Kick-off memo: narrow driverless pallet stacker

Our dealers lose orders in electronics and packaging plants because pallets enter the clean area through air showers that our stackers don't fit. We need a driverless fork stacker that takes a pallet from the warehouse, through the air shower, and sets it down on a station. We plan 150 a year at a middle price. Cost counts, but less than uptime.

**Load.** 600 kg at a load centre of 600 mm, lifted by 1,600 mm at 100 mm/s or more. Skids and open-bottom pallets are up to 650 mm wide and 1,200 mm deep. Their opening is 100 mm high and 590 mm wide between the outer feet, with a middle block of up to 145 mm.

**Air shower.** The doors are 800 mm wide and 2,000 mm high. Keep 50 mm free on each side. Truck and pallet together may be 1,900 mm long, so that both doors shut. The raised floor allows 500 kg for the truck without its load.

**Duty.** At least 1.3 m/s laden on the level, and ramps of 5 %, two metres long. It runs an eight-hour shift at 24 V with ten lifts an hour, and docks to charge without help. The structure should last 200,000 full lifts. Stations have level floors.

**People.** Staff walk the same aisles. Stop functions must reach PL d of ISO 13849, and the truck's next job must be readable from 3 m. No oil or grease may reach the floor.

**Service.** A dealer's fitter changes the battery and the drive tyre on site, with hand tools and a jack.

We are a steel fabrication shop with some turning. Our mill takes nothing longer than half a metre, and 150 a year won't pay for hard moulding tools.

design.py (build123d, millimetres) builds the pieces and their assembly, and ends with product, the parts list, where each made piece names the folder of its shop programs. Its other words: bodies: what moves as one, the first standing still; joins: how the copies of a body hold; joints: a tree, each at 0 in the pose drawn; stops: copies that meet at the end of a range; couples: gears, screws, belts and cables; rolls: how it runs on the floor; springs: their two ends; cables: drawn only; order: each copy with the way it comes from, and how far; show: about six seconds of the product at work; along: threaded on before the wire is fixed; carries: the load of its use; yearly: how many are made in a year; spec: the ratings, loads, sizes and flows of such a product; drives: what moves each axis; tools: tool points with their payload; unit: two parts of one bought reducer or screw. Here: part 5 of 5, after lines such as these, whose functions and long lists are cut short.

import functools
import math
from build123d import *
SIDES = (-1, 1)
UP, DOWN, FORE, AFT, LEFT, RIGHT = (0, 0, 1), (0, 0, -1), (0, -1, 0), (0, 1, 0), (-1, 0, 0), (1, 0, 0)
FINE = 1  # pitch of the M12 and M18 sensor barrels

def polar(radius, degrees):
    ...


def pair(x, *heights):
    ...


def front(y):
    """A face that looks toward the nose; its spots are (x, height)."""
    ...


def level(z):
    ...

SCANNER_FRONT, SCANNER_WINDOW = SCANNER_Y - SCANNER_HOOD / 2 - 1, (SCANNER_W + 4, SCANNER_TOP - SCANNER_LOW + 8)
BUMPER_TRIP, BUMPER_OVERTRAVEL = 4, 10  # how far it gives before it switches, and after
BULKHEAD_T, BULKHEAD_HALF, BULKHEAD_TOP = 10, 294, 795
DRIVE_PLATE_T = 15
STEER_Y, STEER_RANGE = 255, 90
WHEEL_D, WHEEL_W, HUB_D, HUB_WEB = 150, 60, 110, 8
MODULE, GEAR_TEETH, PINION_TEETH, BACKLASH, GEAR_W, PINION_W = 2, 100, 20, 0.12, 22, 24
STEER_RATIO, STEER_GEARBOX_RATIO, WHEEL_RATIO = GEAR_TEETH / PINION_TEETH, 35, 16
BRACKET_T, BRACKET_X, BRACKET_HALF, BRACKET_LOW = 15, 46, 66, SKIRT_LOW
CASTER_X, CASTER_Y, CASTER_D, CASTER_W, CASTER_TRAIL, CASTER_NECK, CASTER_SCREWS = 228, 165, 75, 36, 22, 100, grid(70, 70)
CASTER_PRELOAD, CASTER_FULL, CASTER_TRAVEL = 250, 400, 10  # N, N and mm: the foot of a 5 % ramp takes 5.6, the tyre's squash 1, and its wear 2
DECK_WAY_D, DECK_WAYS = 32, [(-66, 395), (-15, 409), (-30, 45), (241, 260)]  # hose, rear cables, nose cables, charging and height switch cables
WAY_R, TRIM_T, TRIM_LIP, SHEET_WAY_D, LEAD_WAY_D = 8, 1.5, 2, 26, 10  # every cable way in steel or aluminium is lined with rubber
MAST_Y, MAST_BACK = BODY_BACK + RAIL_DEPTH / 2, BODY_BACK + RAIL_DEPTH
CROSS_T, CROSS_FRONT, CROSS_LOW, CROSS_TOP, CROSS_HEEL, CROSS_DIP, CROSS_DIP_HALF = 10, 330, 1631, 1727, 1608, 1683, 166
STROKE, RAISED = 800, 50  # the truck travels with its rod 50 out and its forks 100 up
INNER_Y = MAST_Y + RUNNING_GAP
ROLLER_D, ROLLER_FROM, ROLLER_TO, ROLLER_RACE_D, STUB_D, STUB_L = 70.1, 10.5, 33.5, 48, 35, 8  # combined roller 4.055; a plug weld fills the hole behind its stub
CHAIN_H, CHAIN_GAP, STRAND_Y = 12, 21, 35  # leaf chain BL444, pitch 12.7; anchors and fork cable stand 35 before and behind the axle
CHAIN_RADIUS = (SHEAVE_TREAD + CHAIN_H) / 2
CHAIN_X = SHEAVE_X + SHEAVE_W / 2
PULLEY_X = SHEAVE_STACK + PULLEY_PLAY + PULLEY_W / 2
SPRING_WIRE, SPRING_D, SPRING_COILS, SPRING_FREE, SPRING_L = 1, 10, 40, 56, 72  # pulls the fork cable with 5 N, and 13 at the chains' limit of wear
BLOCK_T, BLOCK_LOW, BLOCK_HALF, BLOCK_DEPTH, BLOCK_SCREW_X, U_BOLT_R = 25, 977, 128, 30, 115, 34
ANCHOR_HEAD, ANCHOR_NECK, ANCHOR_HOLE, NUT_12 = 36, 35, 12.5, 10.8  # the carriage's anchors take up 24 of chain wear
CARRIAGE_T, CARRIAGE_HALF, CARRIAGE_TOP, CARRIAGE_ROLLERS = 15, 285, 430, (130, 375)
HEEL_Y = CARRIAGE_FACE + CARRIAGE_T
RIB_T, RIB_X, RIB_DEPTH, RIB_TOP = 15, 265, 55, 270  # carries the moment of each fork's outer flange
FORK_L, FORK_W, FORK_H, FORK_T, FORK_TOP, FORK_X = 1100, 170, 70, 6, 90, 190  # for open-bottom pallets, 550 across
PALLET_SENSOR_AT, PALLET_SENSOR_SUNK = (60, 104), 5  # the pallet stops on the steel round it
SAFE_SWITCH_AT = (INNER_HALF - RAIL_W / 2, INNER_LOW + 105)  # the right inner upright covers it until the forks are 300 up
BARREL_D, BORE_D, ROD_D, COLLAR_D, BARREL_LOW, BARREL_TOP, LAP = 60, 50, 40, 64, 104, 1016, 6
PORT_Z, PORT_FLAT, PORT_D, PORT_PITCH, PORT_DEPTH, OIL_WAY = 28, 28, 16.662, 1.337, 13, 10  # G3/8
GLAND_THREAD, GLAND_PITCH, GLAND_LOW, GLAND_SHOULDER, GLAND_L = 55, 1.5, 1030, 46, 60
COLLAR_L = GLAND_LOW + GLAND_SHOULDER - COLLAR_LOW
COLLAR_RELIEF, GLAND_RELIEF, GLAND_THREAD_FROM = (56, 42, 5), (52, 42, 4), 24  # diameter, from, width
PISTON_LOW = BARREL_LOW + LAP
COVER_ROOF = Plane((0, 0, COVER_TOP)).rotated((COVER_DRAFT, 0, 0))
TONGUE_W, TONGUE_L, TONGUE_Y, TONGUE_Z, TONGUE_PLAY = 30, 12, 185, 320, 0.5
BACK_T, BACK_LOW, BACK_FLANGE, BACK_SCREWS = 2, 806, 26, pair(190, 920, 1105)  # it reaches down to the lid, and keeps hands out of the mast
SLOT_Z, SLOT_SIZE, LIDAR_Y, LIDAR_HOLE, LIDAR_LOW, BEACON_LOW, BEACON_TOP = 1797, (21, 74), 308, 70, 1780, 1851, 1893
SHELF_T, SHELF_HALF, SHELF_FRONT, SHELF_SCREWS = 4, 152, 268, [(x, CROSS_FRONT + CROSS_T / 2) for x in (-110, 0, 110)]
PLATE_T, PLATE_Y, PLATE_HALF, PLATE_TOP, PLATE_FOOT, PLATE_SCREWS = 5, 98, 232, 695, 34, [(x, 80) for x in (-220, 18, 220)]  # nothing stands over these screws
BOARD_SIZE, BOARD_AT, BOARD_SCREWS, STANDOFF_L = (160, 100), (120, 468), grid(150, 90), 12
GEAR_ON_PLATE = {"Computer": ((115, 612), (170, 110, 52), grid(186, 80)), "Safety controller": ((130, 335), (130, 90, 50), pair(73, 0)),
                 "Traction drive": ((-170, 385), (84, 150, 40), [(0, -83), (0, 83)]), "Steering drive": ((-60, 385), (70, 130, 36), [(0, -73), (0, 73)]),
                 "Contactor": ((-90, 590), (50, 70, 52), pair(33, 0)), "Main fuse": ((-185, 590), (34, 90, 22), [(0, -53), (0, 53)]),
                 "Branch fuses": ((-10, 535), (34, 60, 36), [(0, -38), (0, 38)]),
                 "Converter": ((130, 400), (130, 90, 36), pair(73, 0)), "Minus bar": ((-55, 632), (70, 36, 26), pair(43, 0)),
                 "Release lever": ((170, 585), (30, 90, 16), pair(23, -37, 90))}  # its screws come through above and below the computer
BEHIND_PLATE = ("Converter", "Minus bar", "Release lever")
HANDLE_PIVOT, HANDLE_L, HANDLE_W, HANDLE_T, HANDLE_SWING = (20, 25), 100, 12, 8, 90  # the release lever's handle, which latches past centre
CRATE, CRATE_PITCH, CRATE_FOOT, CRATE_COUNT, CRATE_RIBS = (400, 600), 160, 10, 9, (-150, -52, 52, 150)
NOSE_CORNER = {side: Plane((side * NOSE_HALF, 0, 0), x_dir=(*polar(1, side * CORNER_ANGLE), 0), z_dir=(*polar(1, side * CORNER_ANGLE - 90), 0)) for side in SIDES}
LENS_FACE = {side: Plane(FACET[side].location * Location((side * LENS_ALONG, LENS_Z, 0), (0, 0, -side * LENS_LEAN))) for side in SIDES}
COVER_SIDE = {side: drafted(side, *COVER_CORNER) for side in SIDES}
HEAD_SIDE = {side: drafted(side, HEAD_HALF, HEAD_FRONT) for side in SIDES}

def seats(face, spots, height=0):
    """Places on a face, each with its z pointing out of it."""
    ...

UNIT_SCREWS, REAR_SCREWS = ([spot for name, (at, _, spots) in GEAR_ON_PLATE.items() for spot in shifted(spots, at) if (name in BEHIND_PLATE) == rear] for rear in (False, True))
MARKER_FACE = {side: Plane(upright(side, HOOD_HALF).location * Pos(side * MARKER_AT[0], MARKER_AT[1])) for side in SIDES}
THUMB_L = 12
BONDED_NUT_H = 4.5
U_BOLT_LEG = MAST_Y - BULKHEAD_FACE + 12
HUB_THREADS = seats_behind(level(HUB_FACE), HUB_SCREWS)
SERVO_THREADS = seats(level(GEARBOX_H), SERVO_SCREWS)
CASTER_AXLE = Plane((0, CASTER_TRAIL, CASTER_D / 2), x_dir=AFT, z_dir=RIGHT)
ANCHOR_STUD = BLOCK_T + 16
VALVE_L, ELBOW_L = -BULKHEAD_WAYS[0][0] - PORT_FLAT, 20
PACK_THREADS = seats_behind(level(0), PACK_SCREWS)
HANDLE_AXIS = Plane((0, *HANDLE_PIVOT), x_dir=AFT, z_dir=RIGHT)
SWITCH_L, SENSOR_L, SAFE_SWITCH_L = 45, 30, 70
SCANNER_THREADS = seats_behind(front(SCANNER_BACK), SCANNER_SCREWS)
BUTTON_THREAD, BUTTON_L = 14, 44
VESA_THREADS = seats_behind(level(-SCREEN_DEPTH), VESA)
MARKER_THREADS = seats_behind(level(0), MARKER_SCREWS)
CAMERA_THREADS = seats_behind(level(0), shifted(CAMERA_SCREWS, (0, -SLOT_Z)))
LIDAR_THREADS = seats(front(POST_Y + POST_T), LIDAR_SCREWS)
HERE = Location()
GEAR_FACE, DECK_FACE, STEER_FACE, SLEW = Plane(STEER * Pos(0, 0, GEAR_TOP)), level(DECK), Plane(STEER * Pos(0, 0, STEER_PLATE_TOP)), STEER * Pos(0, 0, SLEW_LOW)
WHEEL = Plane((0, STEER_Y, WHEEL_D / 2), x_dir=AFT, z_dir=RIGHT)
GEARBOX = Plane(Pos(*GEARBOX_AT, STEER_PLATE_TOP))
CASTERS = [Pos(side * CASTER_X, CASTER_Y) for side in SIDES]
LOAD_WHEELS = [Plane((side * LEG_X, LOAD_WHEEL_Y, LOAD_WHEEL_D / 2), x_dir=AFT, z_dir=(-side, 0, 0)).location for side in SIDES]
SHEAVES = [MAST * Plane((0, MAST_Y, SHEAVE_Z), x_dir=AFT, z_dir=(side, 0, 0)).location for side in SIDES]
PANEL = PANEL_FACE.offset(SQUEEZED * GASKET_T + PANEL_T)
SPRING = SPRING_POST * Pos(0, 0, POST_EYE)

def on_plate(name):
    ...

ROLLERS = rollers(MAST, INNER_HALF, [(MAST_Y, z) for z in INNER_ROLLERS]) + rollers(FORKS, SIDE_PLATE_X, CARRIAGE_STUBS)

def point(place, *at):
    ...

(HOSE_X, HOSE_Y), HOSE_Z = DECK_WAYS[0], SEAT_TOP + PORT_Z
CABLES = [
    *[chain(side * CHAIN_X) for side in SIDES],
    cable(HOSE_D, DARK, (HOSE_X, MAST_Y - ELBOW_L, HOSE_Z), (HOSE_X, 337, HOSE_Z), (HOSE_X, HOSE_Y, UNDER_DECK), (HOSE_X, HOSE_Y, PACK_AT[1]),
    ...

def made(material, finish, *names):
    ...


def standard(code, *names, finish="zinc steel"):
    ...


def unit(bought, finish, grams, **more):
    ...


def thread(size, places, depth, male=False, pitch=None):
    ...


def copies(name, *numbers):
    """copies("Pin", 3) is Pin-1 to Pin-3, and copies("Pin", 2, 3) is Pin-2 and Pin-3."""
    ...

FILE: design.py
def one(*names):
    return [f"{name}-1" for name in names]


def put(names, way=None, travel=60):
    return {"put": [names] if isinstance(names, str) else names, **({"from": list(way), "travel": travel} if way else {})}


def led(names, *path):
    return {"put": [names] if isinstance(names, str) else names, "path": [list(move) for move in path]}


def group(name, *steps):
    return {"group": name, "steps": list(steps)}


def outward(face):
    return tuple(face.z_dir)


def inward(face):
    return tuple(-face.z_dir)


def hinge(name, on, at, axis, **more):
    return {"name": name, "type": "hinge", "on": on, "moves": name, "at": list(at), "axis": list(axis), **more}


def joined(how, piece, *others):
    return [[piece, other, how] for other in others]


BLACK, PALE, WHITE = "#1b1c20 paint", "#b4b1ae paint", "#e9e7e6 plastic"
S355, S235, DC01 = "structural steel S355", "mild steel S235", "steel DC01"
HANDS = ("left", "right")
TRACTION_MOTOR = "servo motor 24 V 750 W 2.39 N m 3000 rpm, 90 frame, with safety encoder, and spring-applied brake 6 N m with release arm and cable abutment"
WHEEL_REDUCER = "planetary wheel reducer 16:1, flange output on tapered roller bearings, lip seal"
STEERING_MOTOR = "servo motor 24 V 400 W 1.27 N m 3000 rpm, with multi-turn absolute safety encoder"
STEERING_GEARBOX = "planetary gearbox 35:1, keyed 16 mm shaft"
SLEWING_BEARING = "crossed roller slewing bearing RU124G, 80 x 165 x 22, sealed"
CASTER = f"sprung swivel castor 75 x 36, polyurethane, {CASTER_PRELOAD} N preload, {CASTER_TRAVEL} mm travel to {CASTER_FULL} N and a hard stop"
POWER_PACK = "hydraulic power pack 24 V 2.2 kW 20 MPa, 2.7 ml gear pump, 5 l tank, check, lowering and flow valves, relief set to 10 MPa"
MAST_ROLLER = "combined mast roller bearing of size 4.055, 70.1 mm, with 35 mm weld-in stub and eccentric side roller"
SCANNER = "safety laser scanner 107 x 117 x 80, 24 V 4 W, PL d, with two safety outputs and switched fields"
RELEASE_LEVER = "over-centre latching hand lever for a Bowden cable, 15 mm pull, with positive-break switch 24 V"
DISPLAY = "panel display 20 inch 24 V 25 W, VESA 100"
BALL_JOINT = "hardened spherical washer and conical seat DIN 6319 C and D, for M20"
LIDAR = "navigation lidar 24 V 8 W, with status beacon in its red window"
DEPTH_CAMERA = "depth camera 90 x 25 x 25, 5 V 2 W"
FILM = {"material": "PVC", "flexible": True}  # 0.3 mm: it lies down on the wall that it is stuck to
BUTTON_THREADS = thread(22, [HERE], BUTTON_THREAD, True, 1.5)
SENSOR_THREADS = thread(18, [HERE], SENSOR_L - 6, True, FINE)

PIECES = {
    **made(S235, BLACK, "Skirt", "Side frame", "Frame lug", "Crossmember", "Pack plate", "Fork conduit"),
    **made(S355, BLACK, "Drive plate", "Bulkhead", "Leg", "Wheel cheek", "Left upright", "Right upright", "Mast strap", "Cylinder seat", "Mast tie"),
    **made(S355, BLACK, "Anchor block", "Steering plate", "Bracket top", "Motor plate", "Bracket gusset"),
    **made(S355, BLACK, "Left inner upright", "Right inner upright", "Lower tie", "Top tie"),
    **made(S355, BLACK, "Carriage plate", "Roller plate", "Heel rib", "Inner rib", "Anchor lug", "Fork", "Fork nose"),
    **made(S355, BLACK, "Cylinder foot", "Barrel", "Barrel collar"),
    **made(DC01, BLACK, "Cable duct", "Scanner bracket", "Lid", "Stop panel", "Hood back", "Wheel door"),
    **made(DC01, PALE, "Hood", "Hood front", "Hood rail", "Screen panel", "Screen bracket", "Head shelf", "Head tab"),
    **made(DC01, "zinc steel", "Battery tray", "Battery clamp", "Sensor post", "Gear guard", "Cable trough", "Cable arm", "Mast shim", "Caster shim"),
    **made(S235, "zinc steel", "Cable keeper"),
    **made("stainless steel 304", "stainless steel", "Cable spring"),
    **made("steel C45", "blackened steel", "Load axle", "Spacer", "Crosshead", "Wheel hub"),
    **made("alloy steel 42CrMo4", "blackened steel", "Ring gear", "Pinion", "Chain axle", "Chain wheel"),
    **made("cast iron", "cast iron", "Gland", "Piston"),
    **made("hardened shaft steel", "chrome", "Piston rod"),
    **made("aluminium 5052-H32", "aluminium", "Electrical plate"),
    **made("acetal (POM)", "white plastic", "Cable pulley"),
    **made("ABS", WHITE, "Cover", "Side door"),
    **made("ABS", "#b4b1ae plastic", "Head shell"),
    **made("acrylic", "#5fd8ff plastic", "Light lens"),
    **made("rubber EPDM", "black rubber", "Panel gasket"),
    **made("FR4", "green", "Control board"),
    **made("FR4", "white", "Lamp board"),
    **made(S355, BLACK, "Heel doubler"),

    # Screws in the drive unit, cylinder, mast, axles and frame, and the gland and sensor barrels, are set with medium thread locker.
    **standard("ISO4762 M4x8", "Unit screw", "Speaker screw"),
    **standard("ISO4762 M5x12", "Encoder screw", "Shelf screw"),
    **standard("ISO4762 M5x16", "Servo screw"),
    **standard("ISO4762 M5x25", "Keeper screw", "Slewing screw", "Gear screw"),
    **standard("ISO4762 M6x12", "Clamp screw", "Arm screw"),
    **standard("ISO4762 M6x16", "Reducer screw", "Motor screw", "Plate screw", "Frame screw"),
    **standard("ISO4762 M6x20", "Gearbox screw"),
    **standard("ISO4762 M6x30", "Rod screw"),
    **standard("ISO4762 M8x18", "Pack plate screw"),
    **standard("ISO4762 M8x20", "Wheel screw"),
    **standard("ISO4762 M8x22", "Caster screw"),
    **standard("ISO4762 M8x30", "Bracket screw"),
    **standard("ISO4762 M10x30", "Block screw", "Steering plate screw"),
    **standard("ISO4762 M12x35", "Piston screw"),
    **standard("ISO7380 M3x6", "Board screw"),
    **standard("ISO7380 M3x10", "Lens screw"),
    **standard("ISO7380 M4x6", "Hood screw", "Screen screw"),
    **standard("ISO7380 M4x8", "Marker screw", "Display screw", "Duct screw", "Post screw", "Head screw"),
    **standard("ISO7380 M4x10", "Lidar screw"),
    **standard("ISO7380 M4x10", "Lid screw", "Nose screw", finish="blackened steel"),
    **standard("ISO7380 M4x12", "Panel screw", finish="blackened steel"),
    **standard("ISO7380 M5x8", "Wheel door screw", finish="blackened steel"),
    **standard("ISO7380 M5x10", "Guard screw", "Cover screw", "Trough screw", "Scanner screw"),
    **standard("ISO7380 M6x10", "Back screw"),
    **standard("ISO7380 M6x12", "Tray screw"),
    **standard("ISO7380 M10x30", "Crosshead screw", finish="blackened steel"),
    **standard("ISO10642 M3x8", "Camera screw"),
    **standard("ISO10642 M5x12", "Contact screw"),
    **standard("ISO10642 M10x20", "Crossmember screw", finish="blackened steel"),
    **standard("ISO10642 M10x25", "Pack screw"),
    **standard("ISO4017 M10x20", "Crossmember bolt", finish="blackened steel"),
    **standard("ISO4026 M5x6", "Pinion set screw"),
    **standard("ISO4026 M5x16", "Axle set screw"),
    **standard("ISO4026 M8x16", "Crosshead set screw"),
    **standard("CLINCH M4", "Hood nut"),
    **standard("CLINCH M6", "Clamp nut"),
    **standard("ISO7089 M3", "Lens washer"),
    **standard("ISO7089 M10", "Crosshead washer", finish="blackened steel"),
    **standard("GLAND M12", "Cable gland", finish="grey plastic"),
    **standard("ISO4032 M8", "U bolt nut"),
    **standard("ISO4032 M12", "Anchor nut", "Anchor lock nut"),
    **standard("ISO4035 M8", "Antenna nut"),
    **standard("ISO4035 M12x1", "Switch nut"),
    **standard("BEARING 6204", "Load bearing outer ring", "Load bearing inner ring", finish="steel"),
    **standard("BEARING 6004", "Chain bearing outer ring", "Chain bearing inner ring", finish="steel"),
    "Circlip": unit("circlip DIN 471 20 x 1.2", "blackened steel", 1.3, material="spring steel", flexible=True),
    "Stop dowel": unit("hardened dowel pin ISO 8734 10 m6 x 28", "steel", 17, material="bearing steel 100Cr6"),
    "Cover washer": unit("large washer ISO 7093 M5", "zinc steel", 1.5),
    "Bonded nut": unit("bonding nut M4 on a 20 mm disc", "stainless steel", 3, threads=thread(4, [Pos(0, 0, BONDED_NUT_H)], BONDED_NUT_H)),
    "Battery pad": unit("self-adhesive EPDM foam strip 50 x 6", "black rubber", 12, material="foam"),
    "Pinion key": unit("parallel key DIN 6885 5 x 5 x 30", "steel", 6, material="steel C45"),
    "Standoff": unit("hexagon spacer M3 x 12, male and female", "brass", 2, threads=thread(3, [HERE], PLATE_T, True) + thread(3, [Pos(0, 0, STANDOFF_L)], 7)),
    "U bolt": unit("U-bolt DIN 3570 M8 for 60 mm tube", "zinc steel", 95, threads=thread(8, seats(front(-U_BOLT_LEG), pair(U_BOLT_R, 0)), 30, True)),
    "Button nut": unit("ring nut M22 x 1.5", "black plastic", 2, threads=thread(22, [Pos(0, 0, 6)], 6, False, 1.5)),
    "Piston seal": unit("polyurethane U-cup piston seal 50 x 40 x 6.3, 40 MPa", "blue rubber", 5, material="TPU"),
    "Sealing washer": unit("copper sealing washer 12 x 19 x 1.5", "copper", 2, material="copper"),
    "Head washer": unit("rubber washer 4 x 9 x 1, captive on its screw", "grey rubber", 0.1, material="rubber EPDM"),
    "Breather": unit("sintered breather plug M5", "brass", 2, threads=thread(5, [HERE], 5, True)),
    **{f"{name} grommet": unit(f"rubber grommet for a {hole} mm hole in {plate} mm plate", "black rubber", grams, material="rubber EPDM")
       for name, hole, plate, grams in (("Deck", DECK_WAY_D, DRIVE_PLATE_T, 4), ("Bulkhead", DECK_WAY_D, BULKHEAD_T, 3),
                                        ("Head", SHEET_WAY_D, SHELF_T, 2), ("Lead", LEAD_WAY_D, RIB_T, 1))},
    **{f"{name} trim": unit(f"rubber edge trim for {plate} mm plate, cut to length", "black rubber", grams, material="rubber EPDM")
       for name, plate, grams in (("Power", PLATE_T, 4), ("Data", PLATE_T, 2), ("Motor", PLATE_T, 8), ("Hood", BACK_T, 3), ("Bracket", BRACKET_T, 3))},
    "Conduit bush": unit("ribbed cable bush for 12 x 12 tube", "black rubber", 0.5, material="rubber EPDM"),
    "Rod wiper": unit("polyurethane rod wiper 40 x 48, ISO 6195 type A", "blue rubber", 3, material="TPU"),
    "Ball washer": unit(BALL_JOINT, "steel", 25),
    "Ball seat": unit(BALL_JOINT, "steel", 30),
    "Cable clamp": unit("split cable entry grommet for a 24 x 42 slot, gripping one 11 mm and three 5 mm cables", "black rubber", 10, material="rubber EPDM"),
    "Spring post": unit("spring anchor M6", "zinc steel", 6, threads=thread(6, [HERE], 10, True)),
    "Cable grip": unit("crimp sleeve with eye, for 4 mm cable", "aluminium", 3),
    "Thumb screw": unit("flat knurled screw DIN 653 M4 x 12", "stainless steel", 7, threads=thread(4, [HERE], THUMB_L, True)),
    "Sensor nut": unit("sensor lock nut M18 x 1", "nickel", 6, threads=thread(18, [Pos(0, 0, 4)], 4, False, FINE)),
    "Chain anchor": unit("anchor bolt M12 for leaf chain BL444, with pin", "blackened steel", 135, threads=thread(12, [Pos(0, 0, ANCHOR_NECK)], ANCHOR_NECK + ANCHOR_STUD, True)),
    "Roller stub": unit(MAST_ROLLER, "steel", 450, material=S355),
    "Mast roller": unit(MAST_ROLLER, "steel", 350),
    "Burst valve": unit("hose burst valve G3/8 with captive seal and adjustable elbow for a DN6 hose", "zinc steel", 130, threads=thread(PORT_D, [HERE], 11, True, PORT_PITCH)),
    "Load wheel": unit("pallet truck roller 74 x 90, polyurethane on steel, for 6204 bearings", "#b3431e plastic", 950),
    "Drive tyre": unit("press-on tyre 150 x 60, bore 110 H7, polyurethane 93 Shore A on a steel band", "#b3431e plastic", 1000),
    "Caster mount": unit(CASTER, "zinc steel", 1900),
    "Caster fork": unit(CASTER, "zinc steel", 550),
    "Caster wheel": unit(CASTER, "#b3431e plastic", 450),
    "Slewing outer ring": unit(SLEWING_BEARING, "steel", 1550),
    "Slewing inner ring": unit(SLEWING_BEARING, "steel", 1100),
    "Wheel reducer": unit(WHEEL_REDUCER, "dark grey paint", 1700),
    "Wheel reducer flange": unit(WHEEL_REDUCER, "steel", 750, threads=thread(8, HUB_THREADS, 13)),
    "Wheel reducer sun": unit(WHEEL_REDUCER, "steel", 140),
    "Traction motor": unit(TRACTION_MOTOR, "black paint", 2700),
    "Traction rotor": unit(TRACTION_MOTOR, "steel", 1100),
    "Traction brake": unit(TRACTION_MOTOR, "zinc steel", 950),
    "Traction encoder": unit(TRACTION_MOTOR, "black plastic", 60),
    "Steering gearbox": unit(STEERING_GEARBOX, "aluminium", 1900, threads=thread(5, SERVO_THREADS, 11)),
    "Steering gearbox shaft": unit(STEERING_GEARBOX, "steel", 330),
    "Steering gearbox sun": unit(STEERING_GEARBOX, "steel", 110),
    "Steering motor": unit(STEERING_MOTOR, "black paint", 1000),
    "Steering rotor": unit(STEERING_MOTOR, "steel", 400),
    "Valve block": unit(POWER_PACK, "aluminium", 3200, threads=thread(10, PACK_THREADS, 18)),
    "Pump motor": unit(POWER_PACK, "black paint", 7500),
    "Oil tank": unit(POWER_PACK, "white plastic", 4800),
    "Battery": unit("lithium iron phosphate battery 24 V 180 Ah, with protection board, thermistors, 160 A connector, and booted charging posts with their own relay and fuse",
                    "#33507a paint", 40000),
    "Battery plug": unit("battery connector 24 V 160 A, two poles, with pull handle", "#c8202c plastic", 250, material="polycarbonate"),
    "Computer": unit("fanless navigation computer 24 V 30 W, with CAN, Ethernet switch and Wi-Fi", "dark grey paint", 1300),
    "Converter": unit("isolated DC converter 24 V to 24 V 200 W", "aluminium", 600),
    "Traction drive": unit("servo drive 24 V 45 A, 120 A peak, CAN, safe torque off and safe speed", "#2a2d33 paint", 650),
    "Steering drive": unit("servo drive 24 V 22 A, 60 A peak, CAN, safe torque off and safe position", "#2a2d33 paint", 420),
    "Contactor": unit("main contactor 24 V 200 A, coil 8 W, with mirror contact", "black plastic", 400),
    "Main fuse": unit("fuse 200 A in a covered holder, with a 10 A tap", "#c9772b plastic", 120),
    "Branch fuses": unit("fuses 70 A and 30 A in a covered two-way holder", "#c9772b plastic", 90),
    "Minus bar": unit("covered bus bar 24 V 250 A, five studs", "black plastic", 130),
    "Safety controller": unit("safety controller 24 V 4 W, two channels, PL d, with safety edge input", "#d8b21e plastic", 400),
    "Release lever": unit(RELEASE_LEVER, "zinc steel", 220),
    "Release handle": unit(RELEASE_LEVER, "#c8202c plastic", 70),
    "Speaker": unit("voice sounder 24 V 3 W", "black plastic", 70),
    "Charging contacts": unit("charging contact plate with ramps, 2 poles, 100 A, copper strips on an insulator", "copper", 400),
    "Height encoder": unit("draw-wire encoder 2 m, CAN, 24 V", "aluminium", 380),
    "Proximity switch": unit("inductive proximity switch M12 x 1, 4 mm, 24 V", "nickel", 25, threads=thread(12, [Pos(0, 0, SWITCH_L - 6)], SWITCH_L - 6, True, FINE)),
    "Height switch": unit("inductive safety switch M18 x 1, flush, 5 mm, 24 V, PL d, with two safety outputs", "nickel", 80,
                          threads=thread(18, [Pos(0, 0, SAFE_SWITCH_L - 15)], SAFE_SWITCH_L - 15, True, FINE)),
    "Fork sensor": unit("photoelectric sensor M18 x 1, 24 V", "black plastic", 30, threads=SENSOR_THREADS),
    "Pallet sensor": unit("flush photoelectric sensor M18 x 1, 24 V", "black plastic", 30, threads=SENSOR_THREADS),
    "Corner sensor": unit("ultrasonic sensor M18 x 1, 24 V", "dark grey plastic", 30, threads=SENSOR_THREADS),
    "Scanner": unit(SCANNER, "#101114 plastic", 670, threads=thread(5, SCANNER_THREADS, 8)),
    "Scanner hood screw": unit(SCANNER, "stainless steel", 1),
    "Bumper": unit(f"self-adhesive hollow safety edge 20 x 20, switching after {BUMPER_TRIP} mm, {BUMPER_OVERTRAVEL} mm overtravel, with 8k2 end resistor",
                   "black rubber", 430, material="rubber EPDM"),
    "Base reflector": unit("self-adhesive reflective film 44 x 132", "#b01e26 plastic", 2, **FILM),
    "Red corner reflector": unit("self-adhesive reflective film 136 x 40, red", "#a32a30 plastic", 2, **FILM),
    "White corner reflector": unit("self-adhesive reflective film 106 x 40, white", "#d2d0cd plastic", 2, **FILM),
    "Red reflector": unit("self-adhesive reflective film 128 x 40, red", "#a32a30 plastic", 2, **FILM),
    "White reflector": unit("self-adhesive reflective film 128 x 40, white", "#d2d0cd plastic", 2, **FILM),
    "Stop button": unit("emergency stop button 22 mm, two break contacts, 24 V 6 A", "#c8202c plastic", 60, threads=BUTTON_THREADS),
    "Key switch": unit("key switch 22 mm, 24 V 10 A", "dark grey plastic", 55, threads=BUTTON_THREADS),
    "Start button": unit("push button 22 mm, 24 V 3 A", "stainless steel", 40, threads=BUTTON_THREADS),
    "Pendant socket": unit("panel socket 22 mm for a hand control, with cap", "black plastic", 30, threads=BUTTON_THREADS),
    "Display": unit(DISPLAY, "aluminium", 4200, threads=thread(4, VESA_THREADS, 8)),
    "Display glass": unit(DISPLAY, "#171c1e plastic", 550),
    "Marker lamp": unit("amber side marker lamp 24 V 1 W", "#8f5a22 plastic", 50, threads=thread(4, MARKER_THREADS, 8)),
    "Camera": unit(DEPTH_CAMERA, "#15161a plastic", 70, threads=thread(3, CAMERA_THREADS, 5)),
    "Camera bridge": unit(DEPTH_CAMERA, "aluminium", 2),

    "Lidar": unit(LIDAR, "#1d1d20 plastic", 520, threads=thread(4, LIDAR_THREADS, 8)),
    "Beacon": unit(LIDAR, "#e0232e plastic", 20),
    "Antenna": unit("Wi-Fi elbow antenna, M8 stud", "dark grey plastic", 15, threads=thread(8, [HERE], CROSS_T, True)),
    "Skid": unit("plastic skid 650 x 620", "#22252b plastic", 5000, prop=True),
    "Crate": unit("Euro crate 600 x 400 x 170", "#1f3a5c plastic", 1500, prop=True),
}
PIECES["Carriage plate"]["threads"] = thread(18, seats(level(CARRIAGE_T), [PALLET_SENSOR_AT]), CARRIAGE_T, False, FINE)
PIECES["Bulkhead"]["threads"] = thread(18, seats(level(BULKHEAD_T), [SAFE_SWITCH_AT]), BULKHEAD_T, False, FINE)
PIECES["Gland"]["threads"] = thread(GLAND_THREAD, [Pos(0, 0, GLAND_RELIEF[1])], GLAND_RELIEF[1] - GLAND_THREAD_FROM, True, GLAND_PITCH)
PIECES["Barrel collar"]["threads"] = thread(GLAND_THREAD, [Pos(0, 0, COLLAR_L)], COLLAR_L - sum(COLLAR_RELIEF[1:]), False, GLAND_PITCH)

BODIES = {
    "frame": [],
    "steering": one("Slewing inner ring", "Ring gear", "Stop dowel", "Bracket top", "Motor plate", "Bracket trim", "Wheel reducer", "Traction motor", "Traction brake")
    + one("Traction encoder", "Cable trough") + copies("Trough screw", 2) + copies("Gear screw", 10) + copies("Bracket screw", 4) + copies("Reducer screw", 6)
    + copies("Motor screw", 4) + copies("Bracket gusset", 2),
    "traction": one("Wheel reducer flange", "Wheel hub", "Drive tyre") + copies("Wheel screw", 5),
    "traction rotor": one("Traction rotor", "Wheel reducer sun"),
    "pinion": one("Steering gearbox shaft", "Pinion", "Pinion key", "Pinion set screw"),
    "steering rotor": one("Steering rotor", "Steering gearbox sun"),
    "inner mast": one("Left inner upright", "Right inner upright", "Lower tie", "Top tie", "Crosshead", "Chain axle", "Piston", "Piston rod", "Piston screw", "Piston seal")
    + one("Sealing washer", "Ball washer", "Ball seat", "Rod screw", "Crosshead set screw", "Cable keeper") + copies("Keeper screw", 2)
    + copies("Roller stub", 4) + copies("Crosshead screw", 2) + copies("Crosshead washer", 2)
    + copies("Spacer", 5, 10) + copies("Chain bearing inner ring", 4) + copies("Circlip", 2),
    "carriage": one("Carriage plate", "Skid") + copies("Roller plate", 2) + copies("Heel rib", 2) + copies("Inner rib", 2) + copies("Anchor lug", 2) + copies("Roller stub", 5, 8)
    + copies("Fork", 2) + copies("Fork nose", 2) + copies("Heel doubler", 2) + copies("Fork conduit", 2) + copies("Conduit bush", 4) + copies("Fork sensor", 2) + copies("Lead grommet", 4)
    + one("Cable gland", "Pallet sensor", "Sensor nut") + copies("Chain anchor", 3, 4) + copies("Anchor nut", 3, 4) + copies("Anchor lock nut", 3, 4) + copies("Crate", CRATE_COUNT),
    **{f"roller {k}": [f"Mast roller-{k}"] for k in range(1, 9)},
    "cable pulley": one("Cable pulley"),
    "brake release": one("Release handle"),
    **{f"{hand} caster": [f"Caster fork-{k}"] for k, hand in enumerate(HANDS, 1)},
    **{f"{hand} caster wheel": [f"Caster wheel-{k}"] for k, hand in enumerate(HANDS, 1)},
    **{f"{hand} load wheel": [f"Load wheel-{k}", *copies("Load bearing outer ring", 2 * k - 1, 2 * k)] for k, hand in enumerate(HANDS, 1)},
    **{f"{hand} chain wheel": [f"Chain wheel-{k}", *copies("Chain bearing outer ring", 2 * k - 1, 2 * k)] for k, hand in enumerate(HANDS, 1)},
}

LIFT_RANGE = [-RAISED, STROKE - RAISED]
JOINTS = [
    hinge("steering", "frame", GEAR_FACE.origin, UP, range=[-STEER_RANGE, STEER_RANGE]),
    hinge("traction", "steering", WHEEL.origin, RIGHT),
    hinge("traction rotor", "steering", WHEEL.origin, RIGHT),
    hinge("pinion", "frame", GEARBOX.origin, UP),
    hinge("steering rotor", "frame", GEARBOX.origin, UP),
    # The rod lifts the inner mast by 800 and the chains lift the carriage 800 more: 1,600 at the forks.
    {"name": "lift", "type": "slide", "on": "frame", "moves": "inner mast", "at": [0, MAST_Y, GLAND_LOW], "axis": list(UP), "range": LIFT_RANGE},
    {"name": "forks", "type": "slide", "on": "inner mast", "moves": "carriage", "at": [0, INNER_Y, CARRIAGE_ROLLERS[1]], "axis": list(UP), "range": LIFT_RANGE},
    *[hinge(f"roller {k}", "inner mast" if k <= 4 else "carriage", (place * Pos(0, 0, (ROLLER_FROM + ROLLER_TO) / 2)).position, RIGHT) for k, place in enumerate(ROLLERS, 1)],
    hinge("cable pulley", "inner mast", (SHEAVES[1] * Pos(0, 0, PULLEY_X)).position, RIGHT),
    *[hinge(f"{hand} chain wheel", "inner mast", (sheave * Pos(0, 0, CHAIN_X)).position, RIGHT) for hand, sheave in zip(HANDS, SHEAVES)],
    *[hinge(f"{hand} load wheel", "frame", wheel.position, RIGHT) for hand, wheel in zip(HANDS, LOAD_WHEELS)],
    hinge("brake release", "frame", (on_plate("Release lever") * HANDLE_AXIS.location).position, RIGHT, range=[0, HANDLE_SWING], holds_by=one("Release lever", "Release handle")),
    # Each caster also gives 10 upward against its spring, inside its mount
    *[hinge(f"{hand} caster", "frame", (caster * Pos(0, 0, CASTER_NECK)).position, UP) for hand, caster in zip(HANDS, CASTERS)],
    *[hinge(f"{hand} caster wheel", f"{hand} caster", (caster * CASTER_AXLE.location).position, RIGHT) for hand, caster in zip(HANDS, CASTERS)],
]

JOINS = [
    # MIG welds of the frame, with legs of 5; those that the inner mast passes have 3
    *joined("weld", "Bulkhead-1", *one("Skirt", "Drive plate", "Left upright", "Right upright", "Cylinder seat"), *copies("Leg", 2), *copies("Frame lug", 2)),
    *joined("weld", "Drive plate-1", "Skirt-1"),
    *joined("weld", "Leg-1", "Left upright-1", "Mast strap-1", "Cylinder seat-1", *copies("Wheel cheek", 2)),
    *joined("weld", "Leg-2", "Right upright-1", "Mast strap-2", "Cylinder seat-1", *copies("Wheel cheek", 3, 4)),
    *joined("weld", "Left upright-1", "Mast strap-1", "Mast tie-1"),
    *joined("weld", "Right upright-1", "Mast strap-2", "Mast tie-1"),
    # MIG welds of the wheel bracket, inner mast, carriage and barrel; beside the carriage's notches, the heel ribs' inner sides have a bevel weld 6 deep, and the forks' outer flanges fillets of 4 inside and 6 outside
    *joined("weld", "Bracket top-1", "Motor plate-1", *copies("Bracket gusset", 2)),
    *joined("weld", "Motor plate-1", *copies("Bracket gusset", 2)),
    *joined("weld", "Left inner upright-1", "Lower tie-1", "Top tie-1", *copies("Roller stub", 2)),
    *joined("weld", "Right inner upright-1", "Lower tie-1", "Top tie-1", *copies("Roller stub", 3, 4)),
    *joined("weld", "Carriage plate-1", *copies("Roller plate", 2), *copies("Heel rib", 2), *copies("Inner rib", 2), *copies("Anchor lug", 2), *copies("Fork", 2)),
    *[[f"Heel doubler-{k}", other, "weld"] for k in (1, 2) for other in (f"Fork-{k}", "Carriage plate-1")],
    *joined("weld", "Roller plate-1", "Anchor lug-1", *copies("Roller stub", 5, 6)),
    *joined("weld", "Roller plate-2", "Anchor lug-2", *copies("Roller stub", 7, 8)),
    *[[f"{piece}-{k}", f"{other}-{k}", "weld"] for piece, other in (("Anchor lug", "Inner rib"), ("Fork", "Fork nose"), ("Fork", "Fork conduit")) for k in (1, 2)],
    *joined("weld", "Barrel-1", "Cylinder foot-1", "Barrel collar-1"),
    # TIG and spot welds of the sheet work
    *joined("weld", "Hood front-1", "Hood-1", "Hood rail-1"),
    *joined("weld", "Screen panel-1", "Screen bracket-1"),
    *joined("weld", "Head shelf-1", *copies("Head tab", 2)),
    *[[f"Load wheel-{(k + 1) // 2}", f"Load bearing outer ring-{k}", "press"] for k in range(1, 5)],
    *[[f"Chain wheel-{(k + 1) // 2}", f"Chain bearing outer ring-{k}", "press"] for k in range(1, 5)],
    *joined("snap", "Chain axle-1", *copies("Circlip", 2)),
    *[[f"Fork conduit-{(k + 1) // 2}", f"Conduit bush-{k}", "press"] for k in range(1, 5)],
    *joined("press", "Wheel hub-1", "Drive tyre-1"),
    *joined("press", "Battery-1", "Battery plug-1"),
    *joined("press", "Ring gear-1", "Stop dowel-1"),
    *joined("press", "Steering plate-1", *copies("Stop dowel", 2, 3)),
    *joined("press", "Battery clamp-1", *copies("Clamp nut", 2)),
    *joined("press", "Hood back-1", *copies("Hood nut", 4)),
    *joined("press", "Screen panel-1", *copies("Hood nut", 5, 6)),
    *joined("glue", "Battery clamp-1", "Battery pad-1"),
    *joined("glue", "Cover-1", *copies("Bonded nut", 8)),
    *joined("glue", "Display-1", "Display glass-1"),  # as the display is sold
    *joined("glue", "Skirt-1", "Bumper-1", *copies("Base reflector", 2)),
    *joined("glue", "Cover-1", *copies("Lamp board", 2), *one("Red reflector", "White reflector", "Red corner reflector", "White corner reflector")),
    *joined("rests", "Skid-1", *copies("Fork", 2)),
    *[[upper, lower, "rests"] for lower, upper in zip(["Skid-1", *copies("Crate", CRATE_COUNT)], copies("Crate", CRATE_COUNT))],
]


def bearing(name, k):
    return [f"{name} outer ring-{k}", f"{name} inner ring-{k}"]


def load_wheel_steps(k, out, back):
    return [group(f"load wheel {k}", put(f"Load wheel-{k}"), put(bearing("Load bearing", 2 * k - 1), out), put(bearing("Load bearing", 2 * k), back)),
            put(f"@load wheel {k}", AFT, 120), put(copies("Spacer", 2 * k - 1, 2 * k), AFT, 100), put(f"Load axle-{k}", out, 140),
            put(copies("Axle set screw", 2 * k - 1, 2 * k), AFT, 30)]


def chain_wheel_steps(k, out, back):
    inner, middle, outer = copies("Spacer", 3 * k + 2, 3 * k + 4)
    return [put(inner, out, 70),
            group(f"chain wheel {k}", put(f"Chain wheel-{k}"), put(bearing("Chain bearing", 2 * k), out), put(middle, back), put(bearing("Chain bearing", 2 * k - 1), back)),
            put(f"@chain wheel {k}", out, 70), put(outer, out)]


def roller_steps(first):
    """Four rollers, the left two first."""
    # The stubs are welded in bare; their rings, with the maker's retainers, go on after coating.
    return [put(f"{part}-{k}", LEFT if k < first + 2 else RIGHT) for part in ("Roller stub", "Mast roller") for k in range(first, first + 4)]


def anchor_group(k):
    return group(f"anchor {k}", put(f"Chain anchor-{k}"), put(f"Anchor lock nut-{k}", DOWN))


def each_side(name, count, faces=None, way=outward):
    """The left half of a piece's copies, then the right half."""
    ways = [way(face) for face in faces.values()] if faces else [LEFT, RIGHT]
    return [put(copies(name, k * count // 2 + 1, (k + 1) * count // 2), ways[k]) for k in range(2)]


ORDER = [
    put("Bulkhead-1"), put("Drive plate-1", FORE), put("Skirt-1", FORE, 480), put(copies("Frame lug", 2), FORE),
    put(copies("Leg", 2), AFT), put("Cylinder seat-1", AFT, 720), put(one("Left upright", "Right upright"), AFT, 720),
    *each_side("Mast strap", 2), put("Mast tie-1", FORE), put(copies("Wheel cheek", 4), AFT, 160),
    put(copies("Deck grommet", 4), UP, 30), put(copies("Bulkhead grommet", 2), FORE, 30),
    put("Speaker-1", DOWN, 240), put(copies("Speaker screw", 2), DOWN, 240),
    *load_wheel_steps(1, LEFT, RIGHT), *load_wheel_steps(2, RIGHT, LEFT),
    put(["Caster shim-2", "Caster shim-4"], DOWN, 240), put(["Caster shim-1", "Caster shim-3"], DOWN, 240),
    *[put([f"Caster {part}-{k}" for part in ("mount", "fork", "wheel")], DOWN, 240) for k in (1, 2)], put(copies("Caster screw", 8), DOWN, 240),

    group("steering unit",
          put("Steering plate-1"), put(copies("Stop dowel", 2, 3), UP), put(one("Slewing inner ring", "Slewing outer ring"), DOWN), put(copies("Slewing screw", 10), DOWN),
          group("steering gear",
                put(one("Steering gearbox", "Steering gearbox shaft", "Steering gearbox sun")), put("Pinion key-1", (*polar(1, 180 / PINION_TEETH), 0)),
                put("Pinion-1", DOWN), put("Pinion set screw-1", (*polar(1, 180 / PINION_TEETH), 0))),
          put("@steering gear", UP, 100), put(copies("Gearbox screw", 4), UP, 120), put(one("Steering motor", "Steering rotor"), UP), put(copies("Servo screw", 4), UP, 140)),
    put("@steering unit", UP, 100), put(copies("Steering plate screw", 4), UP),
    group("drive unit",
          put("Ring gear-1"), put("Stop dowel-1", UP),
          group("wheel bracket", put("Bracket top-1"), put("Motor plate-1", DOWN), put(copies("Bracket gusset", 2), DOWN, 180)),
          put("@wheel bracket", DOWN), put(copies("Bracket screw", 4), DOWN, 200),
          put("Bracket trim-1", RIGHT, 30), put("Cable trough-1", DOWN, 180), put(copies("Trough screw", 2), DOWN, 180),
          put(one("Wheel reducer", "Wheel reducer flange", "Wheel reducer sun"), LEFT, 180), put(copies("Reducer screw", 6), LEFT, 180),
          put(one("Traction motor", "Traction rotor", "Traction brake", "Traction encoder"), RIGHT, 100), put(copies("Motor screw", 4), RIGHT, 140),
          group("drive wheel", put("Wheel hub-1"), put("Drive tyre-1", LEFT, 80)), put("@drive wheel", LEFT, 150), put(copies("Wheel screw", 5), LEFT, 120)),
    put("@drive unit", DOWN, 250), put(copies("Gear screw", 10), UP),
    *[led(f"Gear guard-{k}", (0, 0, -3), (0, side * 70, 0), (0, 0, -240)) for k, side in enumerate(SIDES, 1)], put(copies("Guard screw", 4), DOWN, 240),
    put("Proximity switch-1", UP), put("Switch nut-1", UP), put("Proximity switch-2", AFT), led("Switch nut-2", (0, -45, 0), (0, 0, -120)),
    put("Height switch-1", AFT, 100), led("Sensor nut-2", (0, -70, 0), (0, 0, -220)),
    group("scanner", put("Scanner bracket-1"), put(["Scanner-1", *copies("Scanner hood screw", 2)], FORE, 80), put(copies("Scanner screw", 2), AFT)),
    led("@scanner", (0, 60, 0), (0, 0, -160)), put(copies("Nose screw", 2), FORE), *each_side("Corner sensor", 2, NOSE_CORNER),
    put("Charging contacts-1", RIGHT), put(copies("Contact screw", 2), RIGHT),
    put("Wheel door-1", LEFT), put(copies("Wheel door screw", 4), LEFT), put("Bumper-1", FORE, 480), put(copies("Base reflector", 2), FORE),

    group("cylinder",
          put("Barrel-1"), put("Cylinder foot-1", DOWN), put("Barrel collar-1", UP),
          group("piston", put("Piston rod-1"), put("Piston-1", DOWN), put("Sealing washer-1", DOWN, 120), put("Piston screw-1", DOWN, 120), put("Piston seal-1", DOWN)),
          put("@piston", UP, 1050),
          group("gland", put("Gland-1"), put("Rod wiper-1", UP)), put("@gland", UP, 180), put(one("Burst valve", "Breather"), LEFT),
          put("Ball washer-1", UP), put("Ball seat-1", UP)),
    led("@cylinder", (0, 0, 20), (0, 200, 0)), put("Height encoder-1", AFT, 120), put(copies("Encoder screw", 2), UP, 100),
    group("lift",
          group("carriage",
                put("Carriage plate-1"), put(copies("Roller plate", 2) + copies("Heel rib", 2), FORE), put(copies("Anchor lug", 2), FORE, 120), put(copies("Inner rib", 2), FORE),
                *[step for k, inward in ((1, RIGHT), (2, LEFT))
                  for step in (group(f"fork {k}", put(f"Fork-{k}"), put([f"Fork nose-{k}", f"Fork conduit-{k}"], DOWN), put(f"Heel doubler-{k}", inward)), put(f"@fork {k}", AFT))],
                *roller_steps(5), put(copies("Lead grommet", 2), FORE, 30), put("Lead grommet-3", RIGHT, 30), put("Lead grommet-4", LEFT, 30), put("Cable gland-1", UP),
                put(["Conduit bush-1", "Conduit bush-3"], FORE, 20), put(["Conduit bush-2", "Conduit bush-4"], AFT, 20),
                anchor_group(3), put("@anchor 3", UP), anchor_group(4), put("@anchor 4", UP), put(copies("Anchor nut", 3, 4), DOWN),
                put(copies("Fork sensor", 2), AFT), put("Pallet sensor-1", AFT), put("Sensor nut-1", FORE)),
          group("inner mast",
                put("Top tie-1"), put(one("Left inner upright", "Right inner upright"), DOWN), put("Lower tie-1", FORE), *roller_steps(1),
                group("crosshead",
                      put("Crosshead-1"), put("Chain axle-1", RIGHT, 160), put("Crosshead set screw-1", AFT),
                      *chain_wheel_steps(1, LEFT, RIGHT), *chain_wheel_steps(2, RIGHT, LEFT), put("Cable pulley-1", RIGHT), put("Circlip-1", LEFT), put("Circlip-2", RIGHT)),
                put("@crosshead", AFT, 120), put(copies("Crosshead washer", 2), UP), put(copies("Crosshead screw", 2), UP),
                put("Cable keeper-1", RIGHT, 40), put(copies("Keeper screw", 2), UP)),
          put("@inner mast"), put("@carriage", DOWN, 450)),
    put("@lift", UP, 1700), put("Rod screw-1", AFT),
    led("Anchor block-1", (0, 0, -149), (0, -120, 0)), put(copies("Block screw", 2), FORE), put("U bolt-1", AFT, 140), put(copies("U bolt nut", 2), FORE),
    *[step for k in (1, 2) for step in (anchor_group(k), led(f"@anchor {k}", (0, 0, 60), (0, 200, 0)))], led(copies("Anchor nut", 2), (0, 0, -20), (0, -80, 0)),
    led("Spring post-1", (0, 0, 15), (0, 200, 0)), put("Cable spring-1", UP, 20), put("Cable grip-1", UP, 20),
    put("Proximity switch-3", AFT, 120), put("Switch nut-3", FORE),

    group("power pack", put(one("Valve block", "Pump motor", "Oil tank")), put("Pack plate-1", AFT), put(copies("Pack screw", 2), AFT)),
    put("@power pack", RIGHT, 300), put(copies("Pack plate screw", 4), FORE, 200), put("Battery tray-1", FORE, 450), put(copies("Tray screw", 2), UP),
    put("Cable arm-1", FORE), put(copies("Arm screw", 2), FORE), put("Cable clamp-1", UP),
    group("electrics",
          put("Electrical plate-1"), put(one("Power trim", "Data trim", "Motor trim"), FORE), put(one(*[name for name in GEAR_ON_PLATE if name not in BEHIND_PLATE]), FORE),
          put(copies("Unit screw", len(UNIT_SCREWS)), FORE, 80),
          put(one("Converter", "Minus bar"), AFT), put(one("Release lever", "Release handle"), AFT),
          put(copies("Unit screw", len(UNIT_SCREWS) + 1, len(UNIT_SCREWS + REAR_SCREWS)), AFT),
          put(copies("Standoff", 4), FORE), put("Control board-1", FORE), put(copies("Board screw", 4), FORE)),
    put("@electrics", FORE, 140), put(copies("Plate screw", 3), UP, 480), put("Battery-1", LEFT, 220),
    group("clamp", put("Battery clamp-1"), put(copies("Clamp nut", 2), AFT, 30), put("Battery pad-1", DOWN)), put("@clamp", UP, 160), put(copies("Clamp screw", 4), FORE),
    put("Battery plug-1", FORE, 30),
    *[led(f"Side frame-{k}", (0, 0, TONGUE_L + 1), (side * 60, 0, 0)) for k, side in enumerate(SIDES, 1)], *each_side("Frame screw", 4, COVER_SIDE, inward),

    group("cover",
          put("Cover-1"), put(copies("Bonded nut", 4), inward(COVER_ROOF)), put(copies("Bonded nut", 5, 8), inward(PANEL)),
          group("stop panel", put("Stop panel-1"), put(one("Stop button", "Key switch", "Start button", "Pendant socket"), outward(PANEL)),
                put(copies("Button nut", 4), inward(PANEL))),
          put("Panel gasket-1", outward(PANEL)), put("@stop panel", outward(PANEL), 80), put(copies("Panel screw", 4), outward(PANEL)),
          put("Lid-1", UP), put(copies("Lid screw", 4), outward(COVER_ROOF)),
          *each_side("Lamp board", 2, LENS_FACE), *each_side("Light lens", 2, LENS_FACE),
          *each_side("Lens washer", 4, LENS_FACE, inward), *each_side("Lens screw", 4, LENS_FACE, inward),
          put(one("Red reflector", "Red corner reflector", "White corner reflector"), FORE), put("White reflector-1", FORE)),
    put("@cover", FORE, 480), *each_side("Cover washer", 8, COVER_SIDE), *each_side("Cover screw", 8, COVER_SIDE),
    *each_side("Side door", 2, COVER_SIDE), *each_side("Thumb screw", 4, COVER_SIDE),

    group("hood back", put("Hood back-1"), put(copies("Hood nut", 2), RIGHT), put(copies("Hood nut", 3, 4), LEFT), put("Hood trim-1", FORE)),
    put("@hood back", FORE), put(copies("Back screw", 4), FORE),
    group("hood", put("Hood front-1"), put("Hood rail-1", AFT), put("Hood-1", AFT), *each_side("Marker lamp", 2), *each_side("Marker screw", 4, MARKER_FACE, inward),
          put("Stop button-2", LEFT), put("Stop button-3", RIGHT), put("Button nut-5", RIGHT), put("Button nut-6", LEFT)),
    put("@hood", FORE, 260), *each_side("Hood screw", 4),
    group("screen", put("Screen panel-1"), put("Screen bracket-1", AFT), put(copies("Hood nut", 5, 6), FORE),
          put(one("Display", "Display glass"), FORE, 80), put(copies("Display screw", 4), AFT)),
    put("@screen", FORE, 260), put(copies("Screen screw", 2), FORE), put(copies("Hood screw", 5, 6), AFT),

    put("Cable duct-1", RIGHT), put(copies("Duct screw", 2), RIGHT), put("Crossmember-1", FORE, 240), put(copies("Mast shim", 2), AFT, 100),
    *each_side("Crossmember screw", 4), *each_side("Crossmember bolt", 4),
    group("shelf", put("Head shelf-1"), put(copies("Head tab", 2), UP), put("Head grommet-1", UP)), put("@shelf", UP), put(copies("Shelf screw", 3), UP),
    group("sensors",
          put("Sensor post-1"), put("Head grommet-2", FORE), put(one("Camera", "Camera bridge"), FORE), put(copies("Camera screw", 2), AFT)),
    put("@sensors", UP), put(copies("Post screw", 2), UP), put(one("Lidar", "Beacon"), UP, 140), put(copies("Lidar screw", 4), FORE),
    put("Antenna-1", FORE), put("Antenna-2", AFT), put("Antenna nut-1", FORE), put("Head shell-1", UP, 240), *each_side("Head washer", 4, HEAD_SIDE),
    *each_side("Head screw", 4, HEAD_SIDE),

    put("Skid-1", UP, 1800), *[put(crate, UP, 1700) for crate in copies("Crate", CRATE_COUNT)],
]

# Laden, 2.9 kN rest on the drive wheel, and 4.7 with the payload on the skid. It is rated for ramps of 5 %, which pull with 0.5 kN. At a ramp's foot the casters
# have risen 8.6 of their 10 at most and leave the tyre 2.2 kN: it holds 0.9 at a friction of 0.42, and the brake 1.28.
# Laden and fully raised, a caster gives on a side slope of 4.3 degrees (7.5 %) and the truck tips at 4.5: it lifts on level floors only. The height switch then
# holds it to 0.3 m/s, at which no turn leans the load by more than 0.3 degrees. With the forks under 300 a caster gives at 9.6 degrees, and the fastest turn asks for 4.4.
PAYLOAD, LOAD_CENTRE = 600, 600
RELIEF = 10  # MPa: the payload needs 8 with friction, and the valve opens at about a third more load
PISTON_AREA = math.pi * BORE_D ** 2 / 4


def travel(distance):
    return {"traction": math.degrees(distance / (WHEEL_D / 2))}


def hoist(stroke):
    return {"lift": stroke, "cable pulley": math.degrees(stroke / STRAND_Y), **{f"{hand} chain wheel": math.degrees(stroke / CHAIN_RADIUS) for hand in HANDS}}


product = {
    "name": "Narrow driverless pallet stacker",
    "yearly": 150,
    "pieces": PIECES,
    "bodies": BODIES,
    "joins": JOINS,
    "joints": JOINTS,
    "stops": [{"joint": "lift", "at": LIFT_RANGE[0], "between": ["Piston-1", "Cylinder foot-1"]},
              {"joint": "lift", "at": LIFT_RANGE[1], "between": ["Piston-1", "Gland-1"]},
              {"joint": "forks", "at": LIFT_RANGE[0], "between": ["Carriage plate-1", "Leg-1"]}],
    "couples": [{"follows": "pinion", "drive": "steering", "ratio": -STEER_RATIO, "between": ["Pinion-1", "Ring gear-1"]},
                {"follows": "steering rotor", "drive": "pinion", "ratio": STEER_GEARBOX_RATIO, "between": ["Steering gearbox sun-1", "Steering gearbox shaft-1"], "unit": True},
                {"follows": "traction rotor", "drive": "traction", "ratio": WHEEL_RATIO, "between": ["Wheel reducer sun-1", "Wheel reducer flange-1"], "unit": True},
                {"follows": "forks", "drive": "lift", "ratio": 1, "cable": True}],  # two leaf chains over the chain wheels
    # Traction: 2.39 N m x 16 x 0.9. Steering: 1.27 N m x 175 x 0.82. Lift: 7.6 l/min, up to the relief valve's setting.
    "drives": [{"joint": "traction", "by": ["Traction motor-1", "Traction rotor-1"], "rated": 34, "peak": 90, "speed": 1125, "brake": True},
               {"joint": "steering", "by": ["Steering motor-1", "Steering rotor-1"], "rated": 180, "peak": 400, "speed": 100},
               {"joint": "lift", "by": ["Barrel-1", "Piston-1"], "rated": round(0.9 * RELIEF * PISTON_AREA, -2), "peak": round(RELIEF * PISTON_AREA, -2),
                "speed": 64, "brake": True}],
    "tools": [{"on": "Fork-1", "at": [0, HEEL_Y + LOAD_CENTRE, FORK_TOP + 2 * RAISED], "payload_kg": PAYLOAD}],
    "rolls": {"along": list(FORE), "driven_by": "traction",
              "wheels": [["traction", "Drive tyre-1"], *[[f"{hand} {wheel.lower()}", f"{wheel}-{k}"] for wheel in ("Load wheel", "Caster wheel")
                                                         for k, hand in enumerate(HANDS, 1)]]},
    "carries": [{"on": copies("Fork", 2), "newtons": round(PAYLOAD * 9.81)}],
    "springs": [{"copy": "Cable spring-1", "from": ["frame", list(SPRING.position)], "to": ["frame", list(point(SPRING, 0, 0, SPRING_L))]}],
    "cables": CABLES,
    "order": ORDER,
    "show": [{"light": True, "seconds": 0.2}, {"move": travel(600), "seconds": 1.4}, {"move": {"steering": STEER_RANGE}, "seconds": 0.9}, {"move": {"steering": 0}, "seconds": 0.9},
             {"move": hoist(LIFT_RANGE[1]), "seconds": 2}, {"move": travel(0), "seconds": 1.2}, {"move": hoist(0), "seconds": 1.6}],
    "spec": {"size": [None, HEEL_Y + FORK_L - SCANNER_FRONT, BEACON_TOP + 7], "grams": 430000,
             "volts": 24, "run_hours": 8, "loads": [{"in": "Barrel-1", "bar": 10 * RELIEF}],
             "flows": [{"of": "oil", "bar": 10 * RELIEF, "in": [HOSE_X, MAST_Y - ELBOW_L + 3, HOSE_Z], "out": [0, MAST_Y, PISTON_LOW + 20], "bore": 6}]},
}
